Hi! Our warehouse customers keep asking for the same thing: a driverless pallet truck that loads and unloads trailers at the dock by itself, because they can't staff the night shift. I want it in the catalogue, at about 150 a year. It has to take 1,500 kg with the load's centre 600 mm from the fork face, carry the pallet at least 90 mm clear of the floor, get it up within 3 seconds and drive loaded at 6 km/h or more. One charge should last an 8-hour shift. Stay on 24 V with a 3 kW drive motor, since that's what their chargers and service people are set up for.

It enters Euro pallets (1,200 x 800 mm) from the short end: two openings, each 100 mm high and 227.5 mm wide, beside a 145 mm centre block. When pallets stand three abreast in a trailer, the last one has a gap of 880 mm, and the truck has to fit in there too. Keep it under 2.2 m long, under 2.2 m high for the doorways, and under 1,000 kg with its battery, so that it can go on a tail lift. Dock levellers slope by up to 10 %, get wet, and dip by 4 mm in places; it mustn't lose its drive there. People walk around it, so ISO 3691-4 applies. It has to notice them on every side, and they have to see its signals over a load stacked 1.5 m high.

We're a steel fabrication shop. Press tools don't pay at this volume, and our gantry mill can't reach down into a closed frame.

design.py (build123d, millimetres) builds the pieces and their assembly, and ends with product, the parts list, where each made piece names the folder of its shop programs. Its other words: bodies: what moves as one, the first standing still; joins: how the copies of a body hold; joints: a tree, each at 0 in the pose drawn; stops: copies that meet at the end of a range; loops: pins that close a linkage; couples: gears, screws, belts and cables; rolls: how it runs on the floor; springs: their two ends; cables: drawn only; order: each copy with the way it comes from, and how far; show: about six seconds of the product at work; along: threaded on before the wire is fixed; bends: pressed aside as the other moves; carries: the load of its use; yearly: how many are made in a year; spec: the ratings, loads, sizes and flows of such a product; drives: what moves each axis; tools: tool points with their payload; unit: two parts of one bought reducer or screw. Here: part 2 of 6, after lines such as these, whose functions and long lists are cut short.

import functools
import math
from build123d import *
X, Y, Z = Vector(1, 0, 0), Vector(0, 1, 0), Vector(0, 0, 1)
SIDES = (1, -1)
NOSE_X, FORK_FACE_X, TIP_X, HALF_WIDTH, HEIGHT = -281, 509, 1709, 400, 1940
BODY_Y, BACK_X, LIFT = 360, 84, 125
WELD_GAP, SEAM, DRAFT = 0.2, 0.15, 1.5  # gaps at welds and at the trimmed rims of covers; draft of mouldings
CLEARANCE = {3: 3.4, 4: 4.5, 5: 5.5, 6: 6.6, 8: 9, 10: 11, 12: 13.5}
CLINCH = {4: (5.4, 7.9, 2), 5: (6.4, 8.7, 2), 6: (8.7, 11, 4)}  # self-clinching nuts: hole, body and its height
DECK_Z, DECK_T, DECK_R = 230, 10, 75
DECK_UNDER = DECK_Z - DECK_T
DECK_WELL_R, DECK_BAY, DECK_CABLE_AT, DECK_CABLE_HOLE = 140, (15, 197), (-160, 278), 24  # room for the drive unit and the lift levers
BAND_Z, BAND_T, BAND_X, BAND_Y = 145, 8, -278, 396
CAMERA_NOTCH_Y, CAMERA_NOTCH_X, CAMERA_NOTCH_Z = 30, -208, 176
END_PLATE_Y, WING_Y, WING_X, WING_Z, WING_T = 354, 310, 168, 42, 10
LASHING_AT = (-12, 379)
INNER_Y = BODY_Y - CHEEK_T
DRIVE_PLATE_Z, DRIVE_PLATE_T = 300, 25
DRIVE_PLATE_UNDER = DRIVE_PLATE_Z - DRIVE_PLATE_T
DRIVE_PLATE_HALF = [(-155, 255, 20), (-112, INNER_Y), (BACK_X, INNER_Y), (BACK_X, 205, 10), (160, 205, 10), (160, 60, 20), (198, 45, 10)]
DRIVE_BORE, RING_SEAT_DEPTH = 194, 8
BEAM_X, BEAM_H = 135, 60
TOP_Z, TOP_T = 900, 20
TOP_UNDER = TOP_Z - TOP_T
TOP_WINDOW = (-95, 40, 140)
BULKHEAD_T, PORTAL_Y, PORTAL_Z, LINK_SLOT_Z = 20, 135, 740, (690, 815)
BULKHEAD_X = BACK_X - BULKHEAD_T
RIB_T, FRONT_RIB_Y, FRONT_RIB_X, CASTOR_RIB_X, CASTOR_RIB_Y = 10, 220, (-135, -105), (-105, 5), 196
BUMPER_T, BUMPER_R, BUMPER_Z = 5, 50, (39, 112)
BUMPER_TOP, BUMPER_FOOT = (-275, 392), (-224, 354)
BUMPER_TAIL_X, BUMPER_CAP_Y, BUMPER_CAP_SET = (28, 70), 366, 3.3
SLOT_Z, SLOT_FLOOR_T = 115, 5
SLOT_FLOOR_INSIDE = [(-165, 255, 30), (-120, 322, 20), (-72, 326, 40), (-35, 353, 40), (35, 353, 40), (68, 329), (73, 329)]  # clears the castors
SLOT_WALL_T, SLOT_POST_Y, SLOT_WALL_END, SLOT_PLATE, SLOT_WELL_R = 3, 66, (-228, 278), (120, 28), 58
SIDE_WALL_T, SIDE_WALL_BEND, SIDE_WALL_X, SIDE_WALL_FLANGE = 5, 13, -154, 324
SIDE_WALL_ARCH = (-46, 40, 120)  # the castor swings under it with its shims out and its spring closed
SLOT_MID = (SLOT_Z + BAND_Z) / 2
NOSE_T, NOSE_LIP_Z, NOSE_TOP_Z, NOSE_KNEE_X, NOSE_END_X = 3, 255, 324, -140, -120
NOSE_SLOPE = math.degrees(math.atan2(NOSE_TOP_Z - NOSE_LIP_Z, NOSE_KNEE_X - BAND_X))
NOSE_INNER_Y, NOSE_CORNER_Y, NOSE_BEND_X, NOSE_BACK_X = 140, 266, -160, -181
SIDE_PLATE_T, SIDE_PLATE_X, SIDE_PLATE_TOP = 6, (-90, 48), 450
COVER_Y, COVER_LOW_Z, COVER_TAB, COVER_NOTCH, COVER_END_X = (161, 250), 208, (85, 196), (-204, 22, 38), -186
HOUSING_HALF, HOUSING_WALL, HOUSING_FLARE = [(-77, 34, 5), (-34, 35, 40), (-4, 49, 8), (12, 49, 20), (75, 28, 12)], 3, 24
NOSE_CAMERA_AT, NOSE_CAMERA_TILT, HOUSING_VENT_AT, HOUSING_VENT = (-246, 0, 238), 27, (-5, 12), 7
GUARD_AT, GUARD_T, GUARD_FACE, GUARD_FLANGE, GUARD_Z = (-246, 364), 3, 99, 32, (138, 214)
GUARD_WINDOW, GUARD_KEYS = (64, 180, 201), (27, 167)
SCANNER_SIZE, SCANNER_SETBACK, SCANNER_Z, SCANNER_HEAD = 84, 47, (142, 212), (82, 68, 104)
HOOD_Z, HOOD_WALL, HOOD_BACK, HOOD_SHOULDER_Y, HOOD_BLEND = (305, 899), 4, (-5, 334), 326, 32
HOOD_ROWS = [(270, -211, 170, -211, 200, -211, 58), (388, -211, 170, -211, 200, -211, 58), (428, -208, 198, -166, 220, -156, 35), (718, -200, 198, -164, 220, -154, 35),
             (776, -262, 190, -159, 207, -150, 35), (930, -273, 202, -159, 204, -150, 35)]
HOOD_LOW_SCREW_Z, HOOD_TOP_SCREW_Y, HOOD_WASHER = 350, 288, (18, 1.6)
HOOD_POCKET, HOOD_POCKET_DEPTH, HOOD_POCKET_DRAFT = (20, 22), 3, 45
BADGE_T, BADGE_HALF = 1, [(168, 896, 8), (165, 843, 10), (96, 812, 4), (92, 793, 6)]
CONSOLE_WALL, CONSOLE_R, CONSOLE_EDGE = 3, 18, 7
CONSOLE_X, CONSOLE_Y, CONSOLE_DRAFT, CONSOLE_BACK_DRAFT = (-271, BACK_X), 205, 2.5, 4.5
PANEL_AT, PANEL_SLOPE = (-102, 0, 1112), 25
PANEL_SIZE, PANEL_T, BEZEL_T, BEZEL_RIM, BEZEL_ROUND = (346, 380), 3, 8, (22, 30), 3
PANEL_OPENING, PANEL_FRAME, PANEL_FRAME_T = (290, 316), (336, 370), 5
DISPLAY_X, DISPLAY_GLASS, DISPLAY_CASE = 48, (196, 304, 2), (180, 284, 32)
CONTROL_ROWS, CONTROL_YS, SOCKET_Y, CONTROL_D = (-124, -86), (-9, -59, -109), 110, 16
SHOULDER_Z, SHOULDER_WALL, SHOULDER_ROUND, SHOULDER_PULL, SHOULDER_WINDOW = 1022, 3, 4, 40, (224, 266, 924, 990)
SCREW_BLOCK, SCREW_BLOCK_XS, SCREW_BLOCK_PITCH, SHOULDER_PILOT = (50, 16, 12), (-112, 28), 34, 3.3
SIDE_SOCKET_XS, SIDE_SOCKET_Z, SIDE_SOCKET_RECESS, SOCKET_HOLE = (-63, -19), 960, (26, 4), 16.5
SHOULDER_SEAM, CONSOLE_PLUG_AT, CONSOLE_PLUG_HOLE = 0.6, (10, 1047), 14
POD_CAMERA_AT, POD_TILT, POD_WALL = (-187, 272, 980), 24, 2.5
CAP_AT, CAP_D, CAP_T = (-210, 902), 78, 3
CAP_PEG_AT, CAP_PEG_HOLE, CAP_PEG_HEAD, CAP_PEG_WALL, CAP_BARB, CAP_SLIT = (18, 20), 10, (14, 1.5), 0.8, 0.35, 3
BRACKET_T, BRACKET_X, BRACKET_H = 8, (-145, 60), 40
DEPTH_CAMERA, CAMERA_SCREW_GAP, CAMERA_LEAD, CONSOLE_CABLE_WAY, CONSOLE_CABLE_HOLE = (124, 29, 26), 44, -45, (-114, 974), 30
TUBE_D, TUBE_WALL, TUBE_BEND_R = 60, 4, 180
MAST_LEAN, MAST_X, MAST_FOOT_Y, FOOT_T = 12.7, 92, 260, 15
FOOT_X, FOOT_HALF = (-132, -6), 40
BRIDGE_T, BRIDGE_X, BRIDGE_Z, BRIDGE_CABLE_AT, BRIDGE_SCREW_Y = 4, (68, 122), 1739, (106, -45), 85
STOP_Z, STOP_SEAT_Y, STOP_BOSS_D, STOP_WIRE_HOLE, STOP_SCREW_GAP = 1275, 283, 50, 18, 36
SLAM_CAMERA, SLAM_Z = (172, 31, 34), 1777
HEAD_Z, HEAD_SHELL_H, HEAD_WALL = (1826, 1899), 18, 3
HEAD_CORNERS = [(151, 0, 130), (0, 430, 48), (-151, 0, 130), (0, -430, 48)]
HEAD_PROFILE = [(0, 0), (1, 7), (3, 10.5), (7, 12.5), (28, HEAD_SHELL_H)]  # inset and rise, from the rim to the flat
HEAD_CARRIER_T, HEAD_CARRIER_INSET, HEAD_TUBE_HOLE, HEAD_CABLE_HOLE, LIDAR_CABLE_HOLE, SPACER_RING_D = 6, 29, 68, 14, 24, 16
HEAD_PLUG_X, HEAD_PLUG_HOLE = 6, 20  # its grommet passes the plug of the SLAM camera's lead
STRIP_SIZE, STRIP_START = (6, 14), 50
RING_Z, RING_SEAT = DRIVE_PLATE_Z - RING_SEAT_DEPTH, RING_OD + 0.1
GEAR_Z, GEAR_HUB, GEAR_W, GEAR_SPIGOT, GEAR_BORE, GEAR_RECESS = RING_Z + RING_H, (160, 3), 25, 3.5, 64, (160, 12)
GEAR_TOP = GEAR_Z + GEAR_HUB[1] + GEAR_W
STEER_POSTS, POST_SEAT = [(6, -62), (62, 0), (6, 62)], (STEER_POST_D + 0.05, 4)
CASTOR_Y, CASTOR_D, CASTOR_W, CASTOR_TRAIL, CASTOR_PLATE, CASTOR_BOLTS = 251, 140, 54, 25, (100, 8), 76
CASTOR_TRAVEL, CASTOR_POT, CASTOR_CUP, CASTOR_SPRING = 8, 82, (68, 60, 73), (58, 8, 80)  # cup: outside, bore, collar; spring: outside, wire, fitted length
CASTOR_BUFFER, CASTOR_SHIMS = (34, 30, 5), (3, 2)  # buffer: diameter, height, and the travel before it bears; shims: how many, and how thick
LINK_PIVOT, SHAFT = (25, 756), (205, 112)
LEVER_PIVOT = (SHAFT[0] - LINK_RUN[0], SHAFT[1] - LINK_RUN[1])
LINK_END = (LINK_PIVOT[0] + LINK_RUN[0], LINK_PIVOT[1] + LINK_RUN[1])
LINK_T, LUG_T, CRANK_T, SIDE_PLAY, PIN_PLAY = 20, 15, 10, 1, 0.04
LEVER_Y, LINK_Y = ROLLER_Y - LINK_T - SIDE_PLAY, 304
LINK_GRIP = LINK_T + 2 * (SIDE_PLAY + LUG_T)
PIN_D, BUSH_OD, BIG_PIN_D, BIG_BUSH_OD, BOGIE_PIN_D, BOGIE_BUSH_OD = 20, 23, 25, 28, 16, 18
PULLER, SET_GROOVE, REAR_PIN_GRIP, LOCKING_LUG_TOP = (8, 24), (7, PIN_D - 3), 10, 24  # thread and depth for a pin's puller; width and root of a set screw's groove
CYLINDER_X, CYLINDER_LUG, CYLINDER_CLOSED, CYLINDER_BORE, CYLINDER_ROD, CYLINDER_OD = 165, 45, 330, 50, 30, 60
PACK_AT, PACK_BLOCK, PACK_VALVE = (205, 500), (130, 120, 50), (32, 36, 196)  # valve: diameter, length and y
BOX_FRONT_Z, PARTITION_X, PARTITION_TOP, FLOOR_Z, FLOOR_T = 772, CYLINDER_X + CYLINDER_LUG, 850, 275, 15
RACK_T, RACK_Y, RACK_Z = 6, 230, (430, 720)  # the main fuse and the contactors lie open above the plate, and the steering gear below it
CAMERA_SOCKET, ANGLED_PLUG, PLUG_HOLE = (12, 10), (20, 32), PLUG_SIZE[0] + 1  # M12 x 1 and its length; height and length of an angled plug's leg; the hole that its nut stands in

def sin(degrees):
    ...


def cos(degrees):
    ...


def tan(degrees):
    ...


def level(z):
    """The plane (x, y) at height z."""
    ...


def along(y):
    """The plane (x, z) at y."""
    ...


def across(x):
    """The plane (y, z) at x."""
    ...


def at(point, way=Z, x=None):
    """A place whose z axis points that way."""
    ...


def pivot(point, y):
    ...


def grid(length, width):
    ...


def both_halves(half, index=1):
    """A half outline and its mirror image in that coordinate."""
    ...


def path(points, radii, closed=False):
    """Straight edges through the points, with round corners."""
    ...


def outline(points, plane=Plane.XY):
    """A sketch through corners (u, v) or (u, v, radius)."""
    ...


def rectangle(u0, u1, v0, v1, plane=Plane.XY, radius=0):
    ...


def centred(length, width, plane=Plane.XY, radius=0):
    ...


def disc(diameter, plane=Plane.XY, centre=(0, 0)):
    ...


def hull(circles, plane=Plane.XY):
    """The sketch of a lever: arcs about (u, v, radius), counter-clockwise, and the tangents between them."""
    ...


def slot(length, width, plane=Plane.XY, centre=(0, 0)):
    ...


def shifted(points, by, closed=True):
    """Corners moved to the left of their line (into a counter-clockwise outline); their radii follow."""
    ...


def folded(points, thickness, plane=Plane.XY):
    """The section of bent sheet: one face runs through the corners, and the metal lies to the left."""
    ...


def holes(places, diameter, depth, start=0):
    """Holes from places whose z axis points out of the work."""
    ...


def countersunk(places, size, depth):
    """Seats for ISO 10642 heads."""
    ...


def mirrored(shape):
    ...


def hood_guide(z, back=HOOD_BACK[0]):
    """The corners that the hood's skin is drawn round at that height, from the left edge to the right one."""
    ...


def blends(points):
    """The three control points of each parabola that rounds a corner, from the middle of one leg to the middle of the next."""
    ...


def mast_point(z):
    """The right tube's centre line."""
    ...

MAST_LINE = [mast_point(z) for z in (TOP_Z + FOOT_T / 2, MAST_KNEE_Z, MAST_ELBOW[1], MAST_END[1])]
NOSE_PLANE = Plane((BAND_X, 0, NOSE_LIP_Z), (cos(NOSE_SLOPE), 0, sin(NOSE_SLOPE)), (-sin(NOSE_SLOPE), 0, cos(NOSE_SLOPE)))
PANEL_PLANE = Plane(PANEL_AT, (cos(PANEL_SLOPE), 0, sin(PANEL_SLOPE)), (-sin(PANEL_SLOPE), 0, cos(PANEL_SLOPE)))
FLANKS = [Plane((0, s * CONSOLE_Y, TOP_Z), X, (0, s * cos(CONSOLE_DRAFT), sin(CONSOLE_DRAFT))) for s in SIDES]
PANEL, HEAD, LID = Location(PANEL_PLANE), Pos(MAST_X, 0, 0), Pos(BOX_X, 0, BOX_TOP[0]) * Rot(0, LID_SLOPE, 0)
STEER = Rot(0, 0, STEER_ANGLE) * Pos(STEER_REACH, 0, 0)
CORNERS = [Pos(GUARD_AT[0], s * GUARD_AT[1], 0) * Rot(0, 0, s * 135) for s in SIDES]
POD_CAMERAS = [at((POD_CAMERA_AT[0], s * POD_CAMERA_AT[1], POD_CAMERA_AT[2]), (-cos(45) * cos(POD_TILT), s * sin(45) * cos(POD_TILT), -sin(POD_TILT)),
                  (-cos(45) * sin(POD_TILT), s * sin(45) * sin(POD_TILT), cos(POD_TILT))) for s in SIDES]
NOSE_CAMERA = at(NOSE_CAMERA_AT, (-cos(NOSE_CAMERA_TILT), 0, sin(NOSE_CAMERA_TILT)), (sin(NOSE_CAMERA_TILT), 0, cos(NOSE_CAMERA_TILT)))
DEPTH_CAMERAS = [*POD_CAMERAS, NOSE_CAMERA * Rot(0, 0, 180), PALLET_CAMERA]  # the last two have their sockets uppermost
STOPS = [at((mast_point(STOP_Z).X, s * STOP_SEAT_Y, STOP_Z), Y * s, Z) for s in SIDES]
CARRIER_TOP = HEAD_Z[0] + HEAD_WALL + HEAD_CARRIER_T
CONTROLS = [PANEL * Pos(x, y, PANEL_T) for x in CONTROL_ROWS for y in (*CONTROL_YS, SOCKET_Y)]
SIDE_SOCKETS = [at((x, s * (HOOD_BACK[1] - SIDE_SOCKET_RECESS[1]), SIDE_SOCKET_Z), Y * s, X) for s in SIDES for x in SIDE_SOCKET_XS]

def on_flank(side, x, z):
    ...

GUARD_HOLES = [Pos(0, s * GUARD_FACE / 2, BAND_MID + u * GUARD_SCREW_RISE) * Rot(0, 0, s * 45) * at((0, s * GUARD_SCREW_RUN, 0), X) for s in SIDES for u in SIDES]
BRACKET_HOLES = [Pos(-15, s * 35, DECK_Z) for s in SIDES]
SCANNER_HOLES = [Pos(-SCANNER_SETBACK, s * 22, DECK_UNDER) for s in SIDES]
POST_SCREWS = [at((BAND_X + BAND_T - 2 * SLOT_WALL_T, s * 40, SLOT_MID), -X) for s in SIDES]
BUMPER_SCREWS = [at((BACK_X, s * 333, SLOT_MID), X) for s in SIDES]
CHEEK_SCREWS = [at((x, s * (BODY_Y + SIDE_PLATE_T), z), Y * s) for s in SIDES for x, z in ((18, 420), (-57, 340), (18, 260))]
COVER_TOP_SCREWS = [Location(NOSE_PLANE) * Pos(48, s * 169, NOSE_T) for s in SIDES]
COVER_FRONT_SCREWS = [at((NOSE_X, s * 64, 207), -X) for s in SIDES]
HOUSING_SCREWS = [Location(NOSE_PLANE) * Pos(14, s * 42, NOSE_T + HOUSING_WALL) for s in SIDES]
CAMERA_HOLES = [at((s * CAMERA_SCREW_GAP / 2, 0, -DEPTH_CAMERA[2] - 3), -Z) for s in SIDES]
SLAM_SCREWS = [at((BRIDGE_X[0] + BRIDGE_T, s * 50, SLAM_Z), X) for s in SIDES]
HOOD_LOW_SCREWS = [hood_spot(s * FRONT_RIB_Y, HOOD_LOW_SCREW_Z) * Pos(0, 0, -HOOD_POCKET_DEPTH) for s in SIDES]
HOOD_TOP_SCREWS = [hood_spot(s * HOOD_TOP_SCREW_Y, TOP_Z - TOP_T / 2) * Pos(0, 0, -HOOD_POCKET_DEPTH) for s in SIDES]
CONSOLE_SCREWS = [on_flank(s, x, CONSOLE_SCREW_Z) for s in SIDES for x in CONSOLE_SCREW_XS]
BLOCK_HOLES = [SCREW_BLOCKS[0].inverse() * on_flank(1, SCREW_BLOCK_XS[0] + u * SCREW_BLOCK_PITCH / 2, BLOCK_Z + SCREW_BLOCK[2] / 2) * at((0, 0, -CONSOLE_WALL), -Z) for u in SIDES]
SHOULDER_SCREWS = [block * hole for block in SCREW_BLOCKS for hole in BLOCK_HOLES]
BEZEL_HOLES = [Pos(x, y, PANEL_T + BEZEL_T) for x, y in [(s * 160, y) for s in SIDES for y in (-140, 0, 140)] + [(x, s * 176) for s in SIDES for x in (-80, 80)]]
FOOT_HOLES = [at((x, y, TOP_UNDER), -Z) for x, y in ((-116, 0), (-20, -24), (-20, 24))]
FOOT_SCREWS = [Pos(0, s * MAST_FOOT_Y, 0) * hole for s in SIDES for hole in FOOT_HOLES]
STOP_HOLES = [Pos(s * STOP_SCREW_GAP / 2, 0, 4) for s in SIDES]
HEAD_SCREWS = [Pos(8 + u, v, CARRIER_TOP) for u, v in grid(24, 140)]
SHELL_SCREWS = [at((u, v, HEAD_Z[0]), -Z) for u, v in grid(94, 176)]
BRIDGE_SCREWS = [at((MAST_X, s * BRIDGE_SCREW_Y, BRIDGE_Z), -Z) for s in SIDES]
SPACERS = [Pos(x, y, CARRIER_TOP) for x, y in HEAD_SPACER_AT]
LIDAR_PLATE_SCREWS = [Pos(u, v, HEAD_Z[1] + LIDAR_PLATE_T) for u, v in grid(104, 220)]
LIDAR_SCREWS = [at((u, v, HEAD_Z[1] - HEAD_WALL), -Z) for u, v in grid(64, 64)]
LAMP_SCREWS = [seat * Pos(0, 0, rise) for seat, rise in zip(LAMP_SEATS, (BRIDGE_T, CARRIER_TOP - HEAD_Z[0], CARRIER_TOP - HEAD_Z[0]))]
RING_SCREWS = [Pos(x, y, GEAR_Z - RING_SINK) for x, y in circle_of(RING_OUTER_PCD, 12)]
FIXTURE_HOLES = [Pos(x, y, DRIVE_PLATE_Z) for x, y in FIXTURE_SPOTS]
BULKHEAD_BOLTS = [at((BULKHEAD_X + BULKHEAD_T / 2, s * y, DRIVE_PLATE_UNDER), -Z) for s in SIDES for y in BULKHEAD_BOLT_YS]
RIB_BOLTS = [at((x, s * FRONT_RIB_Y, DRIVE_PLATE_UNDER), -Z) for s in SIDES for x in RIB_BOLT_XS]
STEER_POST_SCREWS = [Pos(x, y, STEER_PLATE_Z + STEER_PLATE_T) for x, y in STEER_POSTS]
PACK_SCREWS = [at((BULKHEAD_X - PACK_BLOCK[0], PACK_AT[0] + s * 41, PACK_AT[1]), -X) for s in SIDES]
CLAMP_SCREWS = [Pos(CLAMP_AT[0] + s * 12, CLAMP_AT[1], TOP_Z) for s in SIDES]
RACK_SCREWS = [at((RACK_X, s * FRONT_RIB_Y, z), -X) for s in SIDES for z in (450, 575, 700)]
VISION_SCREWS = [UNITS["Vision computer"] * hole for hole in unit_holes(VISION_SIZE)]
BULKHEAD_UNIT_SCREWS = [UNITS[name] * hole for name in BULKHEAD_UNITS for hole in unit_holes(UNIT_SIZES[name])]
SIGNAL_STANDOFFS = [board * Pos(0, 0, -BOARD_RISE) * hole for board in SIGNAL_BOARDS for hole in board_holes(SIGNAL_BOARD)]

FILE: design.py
def make_lever_lug():
    (x, z), back = LEVER_PIVOT, BEAM_X + LUG_T + 6
    side = [(DECK_BAY[0] + 5, DRIVE_PLATE_UNDER), (x - 24, z - 26, 24), (x + 26, z - 26, 24), (back, DRIVE_PLATE_UNDER - BEAM_H - 6, 20), (back, DRIVE_PLATE_UNDER)]
    with BuildPart() as lug:
        extrude(outline(side, along(-LUG_T / 2)), LUG_T, Y)
        holes([at(pivot(LEVER_PIVOT, LUG_T / 2), Y)], PIN_D, LUG_T)
    return lug.part


def make_cylinder_beam():  # takes the cylinder's thrust round the steering ring's seat to the lever lugs
    half = LEVER_Y - LINK_GRIP / 2
    with BuildPart() as beam:
        extrude(rectangle(-half, half, DRIVE_PLATE_UNDER - BEAM_H, DRIVE_PLATE_UNDER, across(BEAM_X)), LUG_T, X)
    return beam.part


def make_castor_rib():
    with BuildPart() as rib:
        extrude(rectangle(*CASTOR_RIB_X, DECK_Z, DRIVE_PLATE_UNDER, along(-RIB_T / 2)), RIB_T, Y)
    return rib.part


def make_castor_shim():
    with BuildPart() as plate:
        extrude(centred(CASTOR_PLATE[0], CASTOR_PLATE[0], radius=10) - disc(CASTOR_POT + 2), CASTOR_SHIMS[1], Z)
        holes([Pos(u, v, CASTOR_SHIMS[1]) for u, v in grid(CASTOR_BOLTS, CASTOR_BOLTS)], CLEARANCE[10], CASTOR_SHIMS[1])
    return plate.part


def make_drive_plate():
    with BuildPart() as plate:
        extrude(outline(both_halves(DRIVE_PLATE_HALF), level(DRIVE_PLATE_UNDER)), DRIVE_PLATE_T, Z)
        holes([Pos(0, 0, DRIVE_PLATE_Z)], DRIVE_BORE, DRIVE_PLATE_T)
        holes([Pos(0, 0, DRIVE_PLATE_Z)], RING_SEAT, RING_SEAT_DEPTH)  # pilot of the steering ring
        holes([STEER * Pos(x, y, DRIVE_PLATE_Z) for x, y in STEER_POSTS], *POST_SEAT)  # milled with it, to fix the gears' centre distance
        holes(RING_SCREWS, 8, GEAR_Z - DRIVE_PLATE_UNDER)
        holes(FIXTURE_HOLES, CLEARANCE[8], DRIVE_PLATE_T)
        holes(BULKHEAD_BOLTS, CLEARANCE[10], DRIVE_PLATE_T)
        holes(RIB_BOLTS, CLEARANCE[5], DRIVE_PLATE_T)
        holes([STEER * screw for screw in STEER_POST_SCREWS], 10, GEAR_TOP + 20 - DRIVE_PLATE_UNDER)
    return plate.part


def lug_with_eye(reach, half, radius):
    """A lug that stands on x = 0 and has its pin that far along -x."""
    with BuildPart() as lug:
        extrude(outline([(0, -half), (0, half), (-reach - radius, radius - 2, radius - 4), (-reach - radius, 2 - radius, radius - 4)], along(-LUG_T / 2)), LUG_T, Y)
        holes([at((-reach, LUG_T / 2, 0), Y)], PIN_D, LUG_T)
    return lug.part


def make_cylinder_lug():
    return lug_with_eye(CYLINDER_LUG, 30, 24)


def make_front_link_lug():
    return lug_with_eye(BULKHEAD_X - LINK_PIVOT[0], 40, 24)


def make_rear_link_lug():
    return lug_with_eye(PARTITION_X - LINK_END[0], 45, 24)


def make_locking_lug():  # the inner lug of a link's rear end, with a level top for the pin's set screw
    x, top = LINK_END[0] - PARTITION_X, LOCKING_LUG_TOP
    with BuildPart() as lug:
        extrude(outline([(0, -60), (0, top), (x - top, top, 14), (x - top, -22, 20)], along(-LUG_T / 2)), LUG_T, Y)
        holes([at((x, LUG_T / 2, 0), Y)], PIN_D, LUG_T)
        holes([Pos(x, 0, top)], 6, top)
    return lug.part


def make_bulkhead():
    half = [(INNER_Y, TOP_UNDER), (INNER_Y, DRIVE_PLATE_Z), (PORTAL_Y, DRIVE_PLATE_Z), (PORTAL_Y, PORTAL_Z, 60)]
    with BuildPart() as wall:
        extrude(outline(both_halves(half, 0), across(BULKHEAD_X)), BULKHEAD_T, X)
        for s in SIDES:
            extrude(rectangle(s * LINK_Y - LINK_T / 2 - SIDE_PLAY, s * LINK_Y + LINK_T / 2 + SIDE_PLAY, *LINK_SLOT_Z, across(BULKHEAD_X), 3), BULKHEAD_T, X, mode=Mode.SUBTRACT)
        holes(PACK_SCREWS, 10, PACK_BLOCK[0] + BULKHEAD_T)
        holes(BULKHEAD_UNIT_SCREWS, 6, BULKHEAD_T + 3)
        holes(BULKHEAD_BOLTS, 10, DRIVE_PLATE_T + 28)
    return wall.part


def make_front_rib():  # carries the top plate, the electronics plate and the hood
    front, back = FRONT_RIB_X
    seat = HOOD_LOW_SCREWS[0].position.X + HOOD_WALL
    side = [(front - 15, DRIVE_PLATE_Z), (back, DRIVE_PLATE_Z), (back, TOP_UNDER), (front, TOP_UNDER), (front, HOOD_LOW_SCREW_Z + 14, 10), (seat, HOOD_LOW_SCREW_Z + 10, 2),
            (seat, HOOD_LOW_SCREW_Z - 10, 2), (front - 15, HOOD_LOW_SCREW_Z - 22, 10)]
    with BuildPart() as rib:
        extrude(outline(side, along(FRONT_RIB_Y - RIB_T / 2)), RIB_T, Y)
        holes(RACK_SCREWS, 5, RACK_T + back - front)
        holes(HOOD_LOW_SCREWS, 6, HOOD_WALL + 18)
        holes(RIB_BOLTS, 5, DRIVE_PLATE_T + 15)
    return rib.part


def make_top_plate():
    seat = HOOD_TOP_SCREWS[0] * Pos(0, 0, -HOOD_WALL)
    edge = [seat.position + Z.cross(seat.z_axis.direction) * run for run in (36, -14)]
    half = [(-225, 170, 20), (edge[0].X, 190, 6), *((p.X, p.Y) for p in edge), (-110, 318, 20), (0, 318), (0, INNER_Y), (BACK_X, INNER_Y)]
    with BuildPart() as plate:
        extrude(outline(both_halves(half), level(TOP_UNDER)), TOP_T, Z)
        extrude(rectangle(*TOP_WINDOW[:2], -TOP_WINDOW[2], TOP_WINDOW[2], level(TOP_UNDER), 20), TOP_T, Z, mode=Mode.SUBTRACT)
        holes([Pos(MAST_LINE[0].X, s * MAST_FOOT_Y, TOP_Z) for s in SIDES], 46, TOP_T)
        holes(FOOT_SCREWS, CLEARANCE[10], TOP_T)
        holes(CLAMP_SCREWS, CLEARANCE[6], TOP_T)
        holes(VISION_SCREWS, 5, TOP_T + 3)
        holes(HOOD_TOP_SCREWS, 6, HOOD_WALL + 18)
    return plate.part


def make_console_bracket():
    flank = FLANKS[0].offset(-CONSOLE_WALL)
    with BuildPart() as bracket:
        extrude(rectangle(*BRACKET_X, -0.6, -BRACKET_H, flank, 3), BRACKET_T, -flank.z_dir)
        holes(CONSOLE_SCREWS, 5, CONSOLE_WALL + BRACKET_T)
    return bracket.part


# Bumper


def bumper_corners(z):
    """Front x and side y of the skirt's outer face at that height."""
    share = (z - BUMPER_Z[0]) / (BUMPER_Z[1] - BUMPER_Z[0])
    return [foot + (top - foot) * share for foot, top in zip(BUMPER_FOOT, BUMPER_TOP)]


def make_bumper_skirt():
    low, high = BUMPER_Z
    rims = [(*bumper_corners(z), z) for z in (low - 60, high + 60)]
    with BuildPart() as body:
        extrude(outline([(x, z) for x, _, z in rims] + [(200, z) for _, _, z in rims[::-1]], along(0)), 500, Y, both=True)
        extrude(outline(both_halves([(y, z) for _, y, z in rims], 0), across(0)), 500, X, both=True, mode=Mode.INTERSECT)
        fillet(body.edges().filter_by(lambda e: e.center().X < 0 and abs(e.center().Z - (low + high) / 2) < 1), BUMPER_R + BUMPER_T)
    skin = [face for face in body.faces() if face.center().X < 100 and abs(face.normal_at().Z) < 0.9]
    keep = Solid.extrude(outline([(-400, low), (BUMPER_TAIL_X[1], low), (BUMPER_TAIL_X[0], high), (-400, high)], along(-500)), Y * 1000)
    with BuildPart() as skirt:
        for face in skin:
            thicken((face & keep).faces()[0], -BUMPER_T)
    return skirt.part


CAP_CORNERS = [Vector(x + BUMPER_CAP_SET, y, z) for x, y, z in ((BUMPER_TAIL_X[0], BUMPER_TOP[1], BUMPER_Z[1]), (BUMPER_TAIL_X[1], BUMPER_CAP_Y, BUMPER_Z[1]), (BUMPER_TAIL_X[1], BUMPER_FOOT[1], BUMPER_Z[0]))]
CAP_PLANE = Plane(CAP_CORNERS[0], z_dir=(CAP_CORNERS[2] - CAP_CORNERS[0]).cross(CAP_CORNERS[1] - CAP_CORNERS[0]))


def make_bumper_cap():
    with BuildPart() as cap:
        extrude(Face(Wire.make_polygon(CAP_CORNERS)), BUMPER_T, CAP_PLANE.z_dir)
    return cap.part


def make_slot_floor():
    low = SLOT_Z - SLOT_FLOOR_T
    rise = BUMPER_Z[1] - BUMPER_Z[0]
    front, side = (v + (BUMPER_T * math.hypot(rise, top - foot) / rise + WELD_GAP) * way for v, top, foot, way in zip(bumper_corners(low), BUMPER_TOP, BUMPER_FOOT, (1, -1)))
    half = [(front, side, BUMPER_R + 8), (BUMPER_TAIL_X[0] - 2, side), (BUMPER_TAIL_X[1] - 2, BUMPER_CAP_Y - 6), (SLOT_FLOOR_INSIDE[-1][0], BUMPER_CAP_Y - 14), *SLOT_FLOOR_INSIDE[::-1]]
    with BuildPart() as floor:
        extrude(outline(both_halves(half), level(low)), SLOT_FLOOR_T, Z)
        for corner in CORNERS:  # open under each scanner's head
            extrude(hull([(-SCANNER_SETBACK, 0, SCANNER_HEAD[0] / 2), (0, 0, SLOT_WELL_R)], Plane(corner).offset(low)), SLOT_FLOOR_T, Z, mode=Mode.SUBTRACT)
    return floor.part


def make_front_slot_wall():
    line = both_halves([(BAND_X + BAND_T - SLOT_WALL_T, -SLOT_POST_Y, 2 * SLOT_WALL_T), (SLOT_WALL_END[0], -SLOT_WALL_END[1])][::-1])[::-1]
    with BuildPart() as wall:
        extrude(folded(line, SLOT_WALL_T, level(SLOT_Z)), BAND_Z - SLOT_Z, Z)
        holes(POST_SCREWS, CLEARANCE[6], 2 * SLOT_WALL_T)
    return wall.part


def make_slot_plate():
    with BuildPart() as plate:
        extrude(centred(*SLOT_PLATE, Plane((POST_SCREWS[0].position.X, 0, SLOT_MID), Y, X), 2), SLOT_WALL_T, X)
        holes(POST_SCREWS, CLEARANCE[6], SLOT_WALL_T)
    return plate.part

def make_side_slot_wall():  # it lies on the scanner's line of sight to the end plate, 4.6 degrees off the truck's side, and so hides nothing more
    eye, corner = (CORNERS[0] * Pos(-SCANNER_SETBACK, 0, 0)).position, Vector(BACK_X - WING_T, END_PLATE_Y)
    sight, (front, back, top) = (corner - eye).normalized(), SIDE_WALL_ARCH
    face = Plane(corner - sight * (corner.X / sight.X), sight, sight.cross(Z))
    line = [(corner.X, SIDE_WALL_FLANGE), (corner.X, corner.Y, SIDE_WALL_BEND), tuple(face.from_local_coords((SIDE_WALL_X, 0)))[:2]]
    with BuildPart() as wall:
        extrude(folded(line, SIDE_WALL_T, level(SLOT_Z)), BAND_Z - SLOT_Z, Z)
        extrude(outline([(front, SLOT_Z), (back, SLOT_Z), (back - 10, top, 10), (front + 10, top, 10)], face), SIDE_WALL_T + 1, face.z_dir, both=True, mode=Mode.SUBTRACT)
        holes([BUMPER_SCREWS[0]], 6, WING_T + SIDE_WALL_T)
    return wall.part


# Nose


def nose_height(x):
    return NOSE_LIP_Z + (x - BAND_X) * tan(NOSE_SLOPE)


FACET_WAY = Vector(NOSE_BEND_X - BAND_X, BODY_Y + SIDE_PLATE_T - NOSE_CORNER_Y, 0).normalized()
FACET = Plane((BAND_X, NOSE_CORNER_Y, 0), FACET_WAY, FACET_WAY.cross(Z))


@functools.cache
def make_right_side_plate():
    outer, (front, back) = BODY_Y + SIDE_PLATE_T, SIDE_PLATE_X
    knee, run = nose_height(NOSE_BEND_X), (NOSE_BEND_X - BAND_X) / FACET_WAY.X
    flank_cut = [(NOSE_BEND_X + 5, knee), (NOSE_KNEE_X, NOSE_TOP_Z), (front, NOSE_TOP_Z, 15), (front + 6, SIDE_PLATE_TOP, 20), (back, SIDE_PLATE_TOP, 30), (back, DECK_Z),
                 (back + 10, DECK_Z), (back + 10, SIDE_PLATE_TOP + 10), (NOSE_BEND_X + 5, SIDE_PLATE_TOP + 10)]
    with BuildPart() as plate:
        extrude(folded([(back, outer), (NOSE_BEND_X, outer, 2 * SIDE_PLATE_T), (BAND_X, NOSE_CORNER_Y)], SIDE_PLATE_T, level(DECK_Z)), knee - DECK_Z, Z)
        extrude(outline([(NOSE_BEND_X + 5, knee), (back, knee), *flank_cut[4:0:-1]], along(BODY_Y)), SIDE_PLATE_T, Y)
        extrude(outline([(-1, NOSE_LIP_Z), (run - 5, knee), (-1, knee)], FACET), SIDE_PLATE_T, FACET.z_dir, mode=Mode.SUBTRACT)
        extrude(outline([(LASHING_AT[0] - 15, DECK_Z), (LASHING_AT[0] + 15, DECK_Z), (LASHING_AT[0] + 15, DECK_Z + 20, 8), (LASHING_AT[0] - 15, DECK_Z + 20, 8)], along(BODY_Y)), SIDE_PLATE_T, Y, mode=Mode.SUBTRACT)
        countersunk(CHEEK_SCREWS, 8, SIDE_PLATE_T)
    return plate.part


def make_left_side_plate():
    return mirrored(make_right_side_plate())


def on_slope(x, y, radius=0):
    """A corner given in plan, on the nose's slope."""
    return ((x - BAND_X) / cos(NOSE_SLOPE), y, radius)


@functools.cache
def make_right_nose_plate():
    section = [(NOSE_END_X, NOSE_TOP_Z), (NOSE_KNEE_X, NOSE_TOP_Z, 2 * NOSE_T), (BAND_X, NOSE_LIP_Z, 2 * NOSE_T), (BAND_X, DECK_Z)]
    lip_y = NOSE_CORNER_Y - 5
    facet_y = lambda x: NOSE_CORNER_Y + (x - BAND_X) * FACET_WAY.Y / FACET_WAY.X - SIDE_PLATE_T / FACET_WAY.X - WELD_GAP
    edge_y, hood_y = BODY_Y - WELD_GAP, HOOD_BACK[1] + 1
    with BuildPart() as plate:
        extrude(folded(section, NOSE_T, along(NOSE_INNER_Y)), edge_y - NOSE_INNER_Y, Y)
        extrude(rectangle(BAND_X - 1, BAND_X + 6, DECK_Z, NOSE_LIP_Z + 6, along(lip_y)), edge_y - lip_y, Y, mode=Mode.SUBTRACT)
        extrude(outline([on_slope(BAND_X, lip_y), on_slope(BAND_X + 6, lip_y), on_slope(BAND_X + 6, facet_y(BAND_X + 6)), on_slope(NOSE_BEND_X + 3, edge_y), on_slope(BAND_X, edge_y)], NOSE_PLANE),
                NOSE_T + 1, NOSE_PLANE.z_dir, both=True, mode=Mode.SUBTRACT)
        extrude(outline([on_slope(NOSE_BACK_X, 0), on_slope(NOSE_BACK_X, hood_y, 6), on_slope(0, hood_y), on_slope(0, 0)], NOSE_PLANE),
                30, NOSE_PLANE.z_dir, both=True, mode=Mode.SUBTRACT)  # room for the hood
        holes(COVER_TOP_SCREWS, CLINCH[5][0], 2 * NOSE_T)
    return plate.part


def make_left_nose_plate():
    return mirrored(make_right_nose_plate())


COVER_LINE = shifted([(COVER_END_X, nose_height(COVER_END_X)), (BAND_X, NOSE_LIP_Z, 2 * NOSE_T), (BAND_X, COVER_TAB[1])], -NOSE_T, False)


def make_nose_cover():
    (front_y, back_y), (tab_y, tab_z), (notch_x, top_half, knee_half) = COVER_Y, COVER_TAB, COVER_NOTCH
    with BuildPart() as cover:
        extrude(folded([COVER_LINE[0][:2], COVER_LINE[1], COVER_LINE[2][:2]], NOSE_T, along(-front_y)), 2 * front_y, Y)
        for s in SIDES:
            extrude(outline([on_slope(BAND_X + 6, s * front_y), on_slope(COVER_END_X, s * back_y, 3), on_slope(COVER_END_X, s * front_y)], NOSE_PLANE), NOSE_T, NOSE_PLANE.z_dir)
            extrude(outline([(s * tab_y, tab_z), (s * (tab_y + 12), COVER_LOW_Z), (s * front_y, COVER_LOW_Z), (s * front_y, tab_z)], across(NOSE_X)), NOSE_T, X, mode=Mode.SUBTRACT)
        low_notch = [(CAMERA_NOTCH_Y, tab_z), (CAMERA_NOTCH_Y, DECK_UNDER), (knee_half, NOSE_LIP_Z - 8), (knee_half, NOSE_LIP_Z + 12)]
        extrude(outline(both_halves(low_notch, 0), across(NOSE_X - 1)), 13, X, mode=Mode.SUBTRACT)
        extrude(outline(both_halves([on_slope(BAND_X + 4, knee_half), on_slope(BAND_X + 12, knee_half), on_slope(notch_x, top_half, 6)]), NOSE_PLANE), NOSE_T, NOSE_PLANE.z_dir, mode=Mode.SUBTRACT)
        holes(COVER_TOP_SCREWS + COVER_FRONT_SCREWS, CLEARANCE[5], NOSE_T)
        for _, y, z in (screw.position for screw in COVER_FRONT_SCREWS):  # open below, so that the cover slips over its front screws
            extrude(rectangle(y - CLEARANCE[5] / 2, y + CLEARANCE[5] / 2, tab_z, z, across(NOSE_X)), NOSE_T, X, mode=Mode.SUBTRACT)
        holes(HOUSING_SCREWS, CLINCH[4][0], HOUSING_WALL + NOSE_T)
    return cover.part


def camera_holes(place):
    """Holes for the screws and the plug of a depth camera, whose face lies at that place."""
    holes([place * hole for hole in CAMERA_HOLES], CLEARANCE[4], 3)
    holes([place * Pos(CAMERA_LEAD, 0, -DEPTH_CAMERA[2])], PLUG_HOLE, 3)


def behind_nose(by):
    """The room behind a skin that lies so far outside the nose plates."""
    line = shifted([(0, nose_height(0)), (BAND_X, NOSE_LIP_Z, 2 * NOSE_T), (BAND_X, 0)], -by, False)
    return Solid.extrude(outline([line[0][:2], line[1], line[2][:2], (0, 0)], along(-80)), Y * 160)


def nose_funnel(wall):
    """The camera's pocket and the funnel that it looks through, or that wall further out."""
    (length, width, depth), face, reach = DEPTH_CAMERA, Plane(NOSE_CAMERA), 50
    draft = 2 * tan(DRAFT)
    rows = [(-depth - wall, 0, 0), (0, depth * draft, depth * draft), (reach, (depth + reach) * draft, depth * draft + 2 * reach * tan(HOUSING_FLARE))]
    return Solid.make_loft([slot(length + 0.6 + longer + 2 * wall, width + 0.6 + wider + 2 * wall, face.offset(rise)).outer_wire() for rise, longer, wider in rows], True)


def nose_housing_moulding():
    face, rim = Plane(NOSE_CAMERA), both_halves(HOUSING_HALF)
    with BuildPart() as housing:
        loft([outline(shifted(rim, (40 - rise) * tan(DRAFT)), face.offset(rise)) for rise in (-25, 55)], ruled=True)
        add(behind_nose(NOSE_T), mode=Mode.SUBTRACT)
        add(nose_funnel(HOUSING_WALL))
        add(behind_nose(NOSE_T + HOUSING_WALL), mode=Mode.INTERSECT)
        add(nose_funnel(0), mode=Mode.SUBTRACT)
    return housing.part


HOUSING_VENTS = [NOSE_CAMERA * at(pivot(HOUSING_VENT_AT, s * 30), Y * s) for s in SIDES]


def make_nose_housing():
    with BuildPart() as housing:
        add(nose_housing_moulding())
        camera_holes(DEPTH_CAMERAS[2])
        holes(HOUSING_SCREWS, CLEARANCE[4], HOUSING_WALL)
        holes(HOUSING_VENTS, HOUSING_VENT, 20)
    return housing.part


def make_scanner_guard():
    half, (low, high) = GUARD_FACE / 2, GUARD_Z
    line = both_halves([(-GUARD_FLANGE * sin(45), -half - GUARD_FLANGE * cos(45)), (0, -half, 2 * GUARD_T)])
    (width, sill, top), (keys, keys_low) = GUARD_WINDOW, GUARD_KEYS
    with BuildPart() as guard:
        extrude(folded(line, GUARD_T, level(low)), high - low, Z)
        for s in SIDES:
            flange = Plane(Pos(0, s * half, 0) * Rot(0, 0, s * 45) * Location(across(0)))
            extrude(outline([(s * 5, low), (s * GUARD_FLANGE, low + 10), (s * GUARD_FLANGE, low)], flange), GUARD_T, -flange.z_dir, mode=Mode.SUBTRACT)
        extrude(outline(both_halves([(keys / 2, keys_low, 2), (keys / 2, sill), (width / 2, sill, 2), (width / 2, top, 2)], 0), across(0)), GUARD_T, -X, mode=Mode.SUBTRACT)
        holes(GUARD_HOLES, CLEARANCE[5], GUARD_T)
    return guard.part


def make_scanner_bracket():
    with BuildPart() as bracket:
        extrude(rectangle(-SCANNER_SETBACK - 20, -GUARD_T - 2, -44, 44, level(SCANNER_Z[1]), 6), DECK_UNDER - SCANNER_Z[1], Z)
        holes(BRACKET_HOLES, 6, DECK_Z - SCANNER_Z[1])
        countersunk(SCANNER_HOLES, 5, DECK_UNDER - SCANNER_Z[1])
    return bracket.part


# Hood and console


def further_in(patch, wall, heights, back):
    """The patch that lies that wall behind a patch of the hood's skin; the hood's edges keep their planes."""
    skin, through = Face.make_bezier_surface(patch), lambda a, middle, b: (a, middle * 2 - (a + b) / 2, b)

    def moved(u, v):
        p = skin.position_at(u, v)
        q = p + skin.normal_at(u, v) * wall
        return Vector(p.X if abs(p.X - back) < 1e-6 else q.X, q.Y, p.Z if round(p.Z, 6) in heights else q.Z)
    curves = [through(*(moved(u, v) for u in (0, 0.5, 1))) for v in (0, 0.5, 1)]
    return [through(*points) for points in zip(*curves)]


def hood_body(wall, low, high, back=HOOD_BACK[0]):
    """The solid within the hood's skin, or that wall further in."""
    foot, knee, throat, chin = (row[0] for row in HOOD_ROWS[1:-1])
    net = [hood_guide(z, back) for z in (low, foot - HOOD_BLEND, foot, knee, knee + HOOD_BLEND, throat - HOOD_BLEND, throat, chin, chin + HOOD_BLEND, high)]
    rows = [blends(row) for row in net]
    columns = [[blends([row[j][k] for row in rows]) for k in range(3)] for j in range(len(rows[0]))]
    patches = [[further_in(patch, wall, (low, high), back) if wall else patch for patch in zip(*column)] for column in columns]
    lids = [[Edge.make_bezier(*(curve[end] for curve in column[end])) for column in patches] for end in (0, -1)]
    lids = [lid + [Edge.make_line(lid[-1] @ 1, lid[0] @ 0)] for lid in lids]
    rear = [Edge.make_bezier(*patch[end]) for end in (0, -1) for patch in patches[end]] + [lid[-1] for lid in lids]
    return Solid(Shell([Face.make_bezier_surface(patch) for column in patches for patch in column] + [Face(Wire(edges)) for edges in (*lids, rear)])).fix()


def hood_pockets(wall):
    """The pockets that the hood's screws sit in, or that wall further in."""
    sizes = [size + 2 * wall * tan(45 - HOOD_POCKET_DRAFT / 2) for size in HOOD_POCKET]
    floors = [Plane(screw).offset(-wall) for screw in HOOD_LOW_SCREWS + HOOD_TOP_SCREWS]
    return [Solid.extrude_taper(centred(*sizes, floor, 3), floor.z_dir * (HOOD_POCKET_DEPTH + 4), -HOOD_POCKET_DRAFT) for floor in floors]


def make_hood():
    with BuildPart() as hood:
        add(hood_body(0, *HOOD_Z) - hood_pockets(0))
        add(hood_body(HOOD_WALL, HOOD_Z[0] - 3, HOOD_Z[1] + 3, HOOD_BACK[0] + 3) - hood_pockets(HOOD_WALL), mode=Mode.SUBTRACT)
        holes(HOOD_LOW_SCREWS + HOOD_TOP_SCREWS, CLEARANCE[6], HOOD_WALL + 2, -2)
    return hood.part


def make_badge_plate():
    (low, low_x), (high, high_x) = ((row[0], row[1]) for row in HOOD_ROWS[-2:])
    lean = math.degrees(math.atan2(low_x - high_x, high - low))
    chin = Plane((low_x + low * tan(lean) - 0.1, 0, 0), Y, (cos(lean), 0, sin(lean)))
    with BuildPart() as plate:
        extrude(outline(both_halves([(y, z / cos(lean), r) for y, z, r in BADGE_HALF], 0), chin), BADGE_T, -chin.z_dir)
    return plate.part


def console_body(wall, low):
    """The solid within the console's skin, or that wall further in, from that height up."""
    high = PANEL_AT[2] + 120
    lean = lambda z, draft: (z - TOP_Z) * tan(draft) + wall / cos(draft)
    side = [(CONSOLE_X[0] + lean(z, CONSOLE_DRAFT), z) for z in (high, low)] + [(CONSOLE_X[1] - lean(z, CONSOLE_BACK_DRAFT), z) for z in (low, high)]
    with BuildPart() as body:
        extrude(outline(side, along(0)), CONSOLE_Y + 10, Y, both=True)
        extrude(outline(both_halves([(CONSOLE_Y - lean(z, CONSOLE_DRAFT), z) for z in (low, high)], 0), across(0)), 400, X, both=True, mode=Mode.INTERSECT)
        fillet(body.edges().filter_by(lambda e: low + 1 < e.center().Z < high - 1), CONSOLE_R - wall)
        split(bisect_by=PANEL_PLANE.offset(-wall), keep=Keep.BOTTOM)
        fillet(body.faces().sort_by(Axis.Z)[-1].edges(), CONSOLE_EDGE - wall)
    return body.part


SIDE_CAPS = [on_flank(s, *CAP_AT) * Rot(0, 0, 90 + 90 * s) * Pos(0, 0, SEAM) for s in SIDES]
CAP_PEGS = [Pos(s * CAP_PEG_AT[0], CAP_PEG_AT[1], 0) for s in SIDES]
CAP_HOLES = [cap * peg for cap in SIDE_CAPS for peg in CAP_PEGS]
CONSOLE_CABLE_HOLES = [at(pivot(CONSOLE_CABLE_WAY, s * CONSOLE_Y), Y * s) for s in SIDES]
CONSOLE_PLUGS = [on_flank(s, *CONSOLE_PLUG_AT) for s in SIDES]


def make_console():
    with BuildPart() as console:
        add(console_body(0, TOP_Z + SEAM))
        add(console_body(CONSOLE_WALL, TOP_Z - 5), mode=Mode.SUBTRACT)
        extrude(centred(*PANEL_OPENING, PANEL_PLANE, 10), CONSOLE_WALL + 1, -PANEL_PLANE.z_dir, mode=Mode.SUBTRACT)
        holes([PANEL * hole for hole in BEZEL_HOLES], CLEARANCE[4], PANEL_T + BEZEL_T + CONSOLE_WALL + 1)
        holes(CONSOLE_SCREWS, CLEARANCE[5], CONSOLE_WALL)
        holes(SHOULDER_SCREWS, CLEARANCE[4], CONSOLE_WALL)
        holes(CAP_HOLES, CAP_PEG_HOLE, CONSOLE_WALL + 1)
        holes(CONSOLE_PLUGS, CONSOLE_PLUG_HOLE, CONSOLE_WALL)
        holes(CONSOLE_CABLE_HOLES, CONSOLE_CABLE_HOLE, 15)
    return console.part


def make_panel_frame():  # glued under the console's top to take the bezel's screws
    with BuildPart() as frame:
        extrude(centred(*PANEL_FRAME, level(-CONSOLE_WALL), 12), PANEL_FRAME_T, -Z)
        extrude(centred(*PANEL_OPENING, level(-CONSOLE_WALL), 10), PANEL_FRAME_T, -Z, mode=Mode.SUBTRACT)
        holes(BEZEL_HOLES, 4, 30)
    return frame.part


def make_panel():
    with BuildPart() as panel:
        extrude(centred(*PANEL_SIZE, radius=14), PANEL_T, Z)
        extrude(centred(DISPLAY_CASE[0] + 1, DISPLAY_CASE[1] + 1, Plane((DISPLAY_X, 0, 0)), 4), PANEL_T, Z, mode=Mode.SUBTRACT)
        holes([PANEL.inverse() * control for control in CONTROLS], CONTROL_D + 0.3, PANEL_T)
        holes(BEZEL_HOLES, CLEARANCE[4], PANEL_T + BEZEL_T)
    return panel.part


def make_bezel():
    with BuildPart() as bezel:
        extrude(centred(*PANEL_SIZE, level(PANEL_T), 14), BEZEL_T, Z)
        extrude(centred(*(size - 2 * rim for size, rim in zip(PANEL_SIZE, BEZEL_RIM)), level(PANEL_T), 8), BEZEL_T, Z, mode=Mode.SUBTRACT)
        fillet(bezel.faces().sort_by(Axis.Z)[-1].edges(), BEZEL_ROUND)
        countersunk(BEZEL_HOLES, 4, BEZEL_T)
    return bezel.part


def make_side_cap():
    with BuildPart() as cap:
        extrude(disc(CAP_D), CAP_T, Z)
        holes([place * Rot(180, 0, 0) for place in CAP_PEGS], CAP_PEG_HEAD[0] + 0.4, CAP_PEG_HEAD[1])  # seats of the snap pegs
    return cap.part


def pod_body(wall):
    """The camera pod flares from the camera's face and runs back into the shoulder."""
    face = Plane(POD_CAMERAS[0])
    rings = [(face.offset(-wall), 142, 52), (face.offset(-7 - wall), 158, 74), (Plane((-160, 260, 987), (-0.2, 0.12, 1), (-1, 0.55, -0.266)), 168, 104),
             (Plane((-118, 256, 990), Z, -X), 160, 116), (Plane((-94 - wall / 2, 254, 984), Z, -X), 150, 112), (Plane((-77 - wall, 254, 972), Z, -X), 96, 84)]
    return Solid.make_loft([slot(high - 2 * wall, wide - 2 * wall, plane).outer_wire() for plane, high, wide in rings])


def shoulder_body(wall):
    """The right shoulder of the console as a solid, or that wall further in."""
    step, corner = (hood_guide(TOP_Z)[k].X for k in (-6, -3))
    inner, outer = CONSOLE_Y - 30, HOOD_BACK[1]
    plan = [(step, inner), (BACK_X, inner), (BACK_X - (outer - inner) * tan(DRAFT), outer, 8), (SIDE_SOCKET_XS[0] - 32, outer, 200), (corner, HOOD_SHOULDER_Y, 48)]
    with BuildPart() as body:
        extrude(outline([p if p[2] > 0 else p[:2] for p in shifted(plan, wall)], level(TOP_Z)), SHOULDER_Z - TOP_Z - wall, Z)
        fillet(body.faces().sort_by(Axis.Z)[-1].edges().filter_by(lambda e: e.center().Y > CONSOLE_Y), SHOULDER_ROUND - wall)
        split(bisect_by=FLANKS[0], keep=Keep.TOP)
    return body.part


def mast_slot(play, plane):
    """The slot in a shoulder's top, which opens toward the console."""
    x, y, _ = mast_point(SHOULDER_Z - SHOULDER_WALL / 2)
    radius = TUBE_D / 2 / cos(MAST_LEAN) + 1 + play
    return hull([(x, y, radius), (x, y - 100, radius + 100 * sin(DRAFT))], plane)


def shoulder_window():
    """The opening behind the pod, which the camera reaches through."""
    return Solid.extrude(rectangle(*SHOULDER_WINDOW, across(CONSOLE_X[0]), 5), X * (CONSOLE_CABLE_WAY[0] - CONSOLE_X[0]))


def socket_recess(socket, wall):
    size, depth = SIDE_SOCKET_RECESS
    return Solid.extrude_taper(centred(size + wall, size + wall, Plane(socket).offset(-wall), 3), Y * (depth + 0.5), -SHOULDER_PULL - 3)


def shoulder_seam():
    """The V groove that runs up between the two sockets and across the top."""
    x, outer, size = sum(SIDE_SOCKET_XS) / 2, HOOD_BACK[1], SHOULDER_SEAM
    vee = lambda face, plane: outline([(x, face - size), (x + 2 * size, face + size), (x - 2 * size, face + size)], plane)
    return [Solid.extrude(vee(outer, level(TOP_Z)), Z * (SHOULDER_Z - TOP_Z - 1)), Solid.extrude(vee(SHOULDER_Z, along(outer - 1)), Y * (MAST_FOOT_Y + TUBE_D / 2 - outer))]


def shoulder_moulding():
    """The shell draws upward and outward at once, so that its top and its side need no draft."""
    with BuildPart() as shell:
        add(shoulder_body(0))
        add(shoulder_body(SHOULDER_WALL), mode=Mode.SUBTRACT)
        for socket in SIDE_SOCKETS[:2]:
            add(socket_recess(socket, SHOULDER_WALL))
            add(socket_recess(socket, 0), mode=Mode.SUBTRACT)
        extrude(mast_slot(0, level(SHOULDER_Z)), SHOULDER_WALL, -Z, mode=Mode.SUBTRACT)
        add([shoulder_window(), *shoulder_seam()], mode=Mode.SUBTRACT)
    return shell.part


@functools.cache
def make_right_shoulder():
    with BuildPart() as shoulder:
        add(shoulder_moulding())
        holes(SIDE_SOCKETS[:2], SOCKET_HOLE, SHOULDER_WALL)
    return shoulder.part


def make_left_shoulder():
    return mirrored(make_right_shoulder())


@functools.cache
def make_right_pod():
    (length, width, depth), face = DEPTH_CAMERA, Plane(POD_CAMERAS[0])
    with BuildPart() as pod:
        add(pod_body(0))
        add([pod_body(POD_WALL), shoulder_body(-SEAM)], mode=Mode.SUBTRACT)
        extrude(slot(length + 6, width + 6, face), depth + 3, -face.z_dir)
        extrude(slot(length + 1, width + 1, face), depth, -face.z_dir, mode=Mode.SUBTRACT)
        split(bisect_by=FLANKS[0].offset(SEAM), keep=Keep.TOP)
        camera_holes(POD_CAMERAS[0])
        holes([SIDE_CAPS[0]], CAP_D + 1, 1, -CAP_T - 0.5)
    return pod.part


def make_left_pod():
    return mirrored(make_right_pod())


def make_screw_block():  # solvent-welded under a shoulder's top
    length, width, height = SCREW_BLOCK
    with BuildPart() as block:
        extrude(rectangle(-length / 2, length / 2, 0, width), height, -Z)
        holes(BLOCK_HOLES, SHOULDER_PILOT, 2 * width)  # pilots for the thread-forming screws
    return block.part


def make_slot_filler():  # closes a shoulder's slot behind the mast tube
    x, y, _ = mast_point(SHOULDER_Z - SHOULDER_WALL / 2)
    with BuildPart() as filler:
        extrude(mast_slot(-0.3, level(SHOULDER_Z)), SHOULDER_WALL, -Z)
        extrude(rectangle(x - TUBE_D, x + TUBE_D, on_flank(1, x, SHOULDER_Z - SHOULDER_WALL).position.Y, y - 14, level(SHOULDER_Z)), SHOULDER_WALL, -Z, mode=Mode.INTERSECT)
        holes([Pos(x, y, SHOULDER_Z)], TUBE_D + 3, SHOULDER_WALL)
    return filler.part


# Mast and head


@functools.cache
def make_right_mast_tube():
    foot = Plane(MAST_LINE[0], z_dir=MAST_LINE[1] - MAST_LINE[0])
    with BuildPart() as tube:
        sweep(disc(TUBE_D, foot) - disc(TUBE_D - 2 * TUBE_WALL, foot), Wire(path(MAST_LINE, [0, TUBE_BEND_R, TUBE_BEND_R, 0])))
        holes(STOPS[:1], STOP_WIRE_HOLE, 25)
        holes([STOPS[0] * hole for hole in STOP_HOLES], 4, 28)
    return tube.part


def make_left_mast_tube():
    return mirrored(make_right_mast_tube())


def make_mast_foot():
    with BuildPart() as foot:
        extrude(rectangle(*FOOT_X, -FOOT_HALF, FOOT_HALF, level(TOP_Z), 10), FOOT_T, Z)
        extrude(slot(TUBE_D / cos(MAST_LEAN) + FOOT_T * tan(MAST_LEAN) + WELD_GAP, TUBE_D + 2 * WELD_GAP, level(TOP_Z), (MAST_LINE[0].X, 0)), FOOT_T, Z, mode=Mode.SUBTRACT)
        holes(FOOT_HOLES, 10, TOP_T + FOOT_T)
    return foot.part


BRIDGE_CABLE_HOLE = Pos(*BRIDGE_CABLE_AT, BRIDGE_Z + BRIDGE_T)


def make_bridge():
    (front, back), low, high = BRIDGE_X, BRIDGE_Z, HEAD_Z[0]
    bend, reach = 2 * BRIDGE_T, TUBE_D / 2 + 0.95
    line = [(back, high), (front, high, bend), (front, low, bend), (back, low)]
    to_tube = lambda x, z: mast_point(z).Y - reach * math.sqrt(1 - ((MAST_X - x) / reach) ** 2)
    low_y, high_y = to_tube(front + bend, low + bend), to_tube(front + bend, high)
    with BuildPart() as bridge:
        extrude(folded(line, BRIDGE_T, along(-low_y)), 2 * low_y, Y)
        for s in SIDES:
            extrude(rectangle(front, back, high - bend, high, along(s * high_y)), low_y - high_y, Y * s, mode=Mode.SUBTRACT)
            extrude(outline([(s * low_y, low + bend), (s * high_y, high - bend), (s * low_y, high - bend)], across(front)), BRIDGE_T, X, mode=Mode.SUBTRACT)
            holes([Pos(MAST_X, s * mast_point(low + bend).Y, low + BRIDGE_T), Pos(MAST_X, s * mast_point(high).Y, high)], 2 * reach, BRIDGE_T)
        holes([HEAD * screw for screw in HEAD_SCREWS], CLINCH[6][0], CARRIER_TOP - high + BRIDGE_T)
        holes([Pos(MAST_X + HEAD_PLUG_X, 0, high)], HEAD_PLUG_HOLE + 6, BRIDGE_T)
        holes(LAMP_SCREWS[:1], CLEARANCE[8], BRIDGE_T)
        holes([BRIDGE_CABLE_HOLE], HEAD_CABLE_HOLE, BRIDGE_T)
        holes(SLAM_SCREWS, CLEARANCE[4], BRIDGE_T)
        holes(BRIDGE_SCREWS, 4, BRIDGE_T)
        holes([at((front, 0, SLAM_Z), -X)], PLUG_HOLE, BRIDGE_T)
    return bridge.part


@functools.cache
def make_right_stop_boss():
    with BuildPart() as boss:
        extrude(disc(STOP_BOSS_D, Plane(STOPS[0])), 32, -Y)
        holes([at(mast_point(STOP_Z + 60), MAST_LINE[2] - MAST_LINE[1])], TUBE_D, 120)
        holes(STOPS[:1], STOP_WIRE_HOLE, 32)
        holes([STOPS[0] * hole for hole in STOP_HOLES], CLEARANCE[4], 36)
    return boss.part


def make_left_stop_boss():
    return mirrored(make_right_stop_boss())


def head_body(wall, rim, way, past=0):
    """A shell of the head as a solid, or that wall further in; it rises from its rim that way."""
    profile = [(HEAD_PROFILE[0][0] - past / 7, -past), *HEAD_PROFILE[1:], (HEAD_PROFILE[-1][0] + 20, HEAD_SHELL_H)]
    rows = shifted(profile, -wall, False)[:-1]
    rows[0] = (profile[0][0] + wall, -past)
    return Solid.make_loft([outline(shifted(HEAD_CORNERS, row[0]), level(rim + way * row[1])).outer_wire() for row in rows], True)


LOWER_RIM, UPPER_RIM = HEAD_Z[0] + HEAD_SHELL_H, HEAD_Z[1] - HEAD_SHELL_H
HEAD_TUBE_HOLES = [Pos(0, s * mast_point(CARRIER_TOP).Y, CARRIER_TOP) for s in SIDES]
HEAD_CABLE_HOLES, HEAD_PLUG_WAY = [Pos(-s * 38, s * 200, CARRIER_TOP) for s in SIDES], Pos(HEAD_PLUG_X, 0, CARRIER_TOP)
HEAD_LAMP_SCREWS = [HEAD.inverse() * screw for screw in LAMP_SCREWS[1:]]
SPACER_RINGS = [screw * Pos(0, 0, -HEAD_CARRIER_T) for screw in HEAD_SCREWS + HEAD_LAMP_SCREWS]


def head_floor_holes():
    depth = CARRIER_TOP - HEAD_Z[0]
    holes(HEAD_TUBE_HOLES, HEAD_TUBE_HOLE, depth)
    holes(HEAD_CABLE_HOLES, HEAD_CABLE_HOLE, depth)
    holes([HEAD_PLUG_WAY], HEAD_PLUG_HOLE, depth)

def make_lower_head_shell():
    with BuildPart() as shell:
        add(head_body(0, LOWER_RIM, -1))
        add(head_body(HEAD_WALL, LOWER_RIM, -1, 1), mode=Mode.SUBTRACT)
        head_floor_holes()
        holes(SHELL_SCREWS, CLEARANCE[6], HEAD_WALL)
        holes(SPACER_RINGS, SPACER_RING_D + 0.2, HEAD_WALL)
    return shell.part


def make_upper_head_shell():
    with BuildPart() as shell:
        add(head_body(0, UPPER_RIM, 1))
        add(head_body(HEAD_WALL, UPPER_RIM, 1, 1), mode=Mode.SUBTRACT)
        holes(SPACERS, CLEARANCE[5], -40, -80)
        holes(LIDAR_PLATE_SCREWS + LIDAR_SCREWS, CLEARANCE[5], 7)
        holes([Pos(0, 0, HEAD_Z[1])], LIDAR_CABLE_HOLE, HEAD_WALL)
    return shell.part


def make_light_band():  # smoked and translucent: it looks black until the strips behind it light
    a, b = Vector(*HEAD_CORNERS[0][:2]), Vector(*HEAD_CORNERS[1][:2])
    seam, gap = (a + b) / 2, (b - a).normalized() * WELD_GAP
    line = [tuple(seam + gap)[:2], *HEAD_CORNERS[1:], HEAD_CORNERS[0], tuple(seam - gap)[:2]]
    with BuildPart() as band:
        extrude(folded(line, HEAD_WALL, level(LOWER_RIM + SEAM)), UPPER_RIM - LOWER_RIM - 2 * SEAM, Z)
    return band.part


STRIP_Z = (LOWER_RIM + UPPER_RIM) / 2


def strip_line(inset):
    """Corners round one end of the head, that far inside the band's outer face."""
    start = Vector(*HEAD_CORNERS[0][:2]) + (Vector(*HEAD_CORNERS[1][:2]) - Vector(*HEAD_CORNERS[0][:2])).normalized() * STRIP_START
    first, end, last = shifted([(start.X, start.Y), HEAD_CORNERS[1], (-start.X, start.Y)], inset, False)
    return [first[:2], end, last[:2]]


def make_light_strip():  # its lit face is bonded to the band, so that it shines outward
    with BuildPart() as strip:
        extrude(folded(strip_line(HEAD_WALL), STRIP_SIZE[0], level(STRIP_Z - STRIP_SIZE[1] / 2)), STRIP_SIZE[1], Z)
    return strip.part


def make_head_carrier():
    with BuildPart() as carrier:
        extrude(outline(shifted(HEAD_CORNERS, HEAD_CARRIER_INSET), level(CARRIER_TOP)), HEAD_CARRIER_T, -Z)
        head_floor_holes()
        holes(HEAD_SCREWS, CLEARANCE[6], HEAD_CARRIER_T)
        holes(HEAD_LAMP_SCREWS, CLEARANCE[8], HEAD_CARRIER_T)
        holes(SHELL_SCREWS, 6, CARRIER_TOP - HEAD_Z[0])
        holes(SPACERS, 5, HEAD_CARRIER_T)
        holes([HEAD.inverse() * post for post in SIGNAL_STANDOFFS], 3, HEAD_CARRIER_T)
    return carrier.part
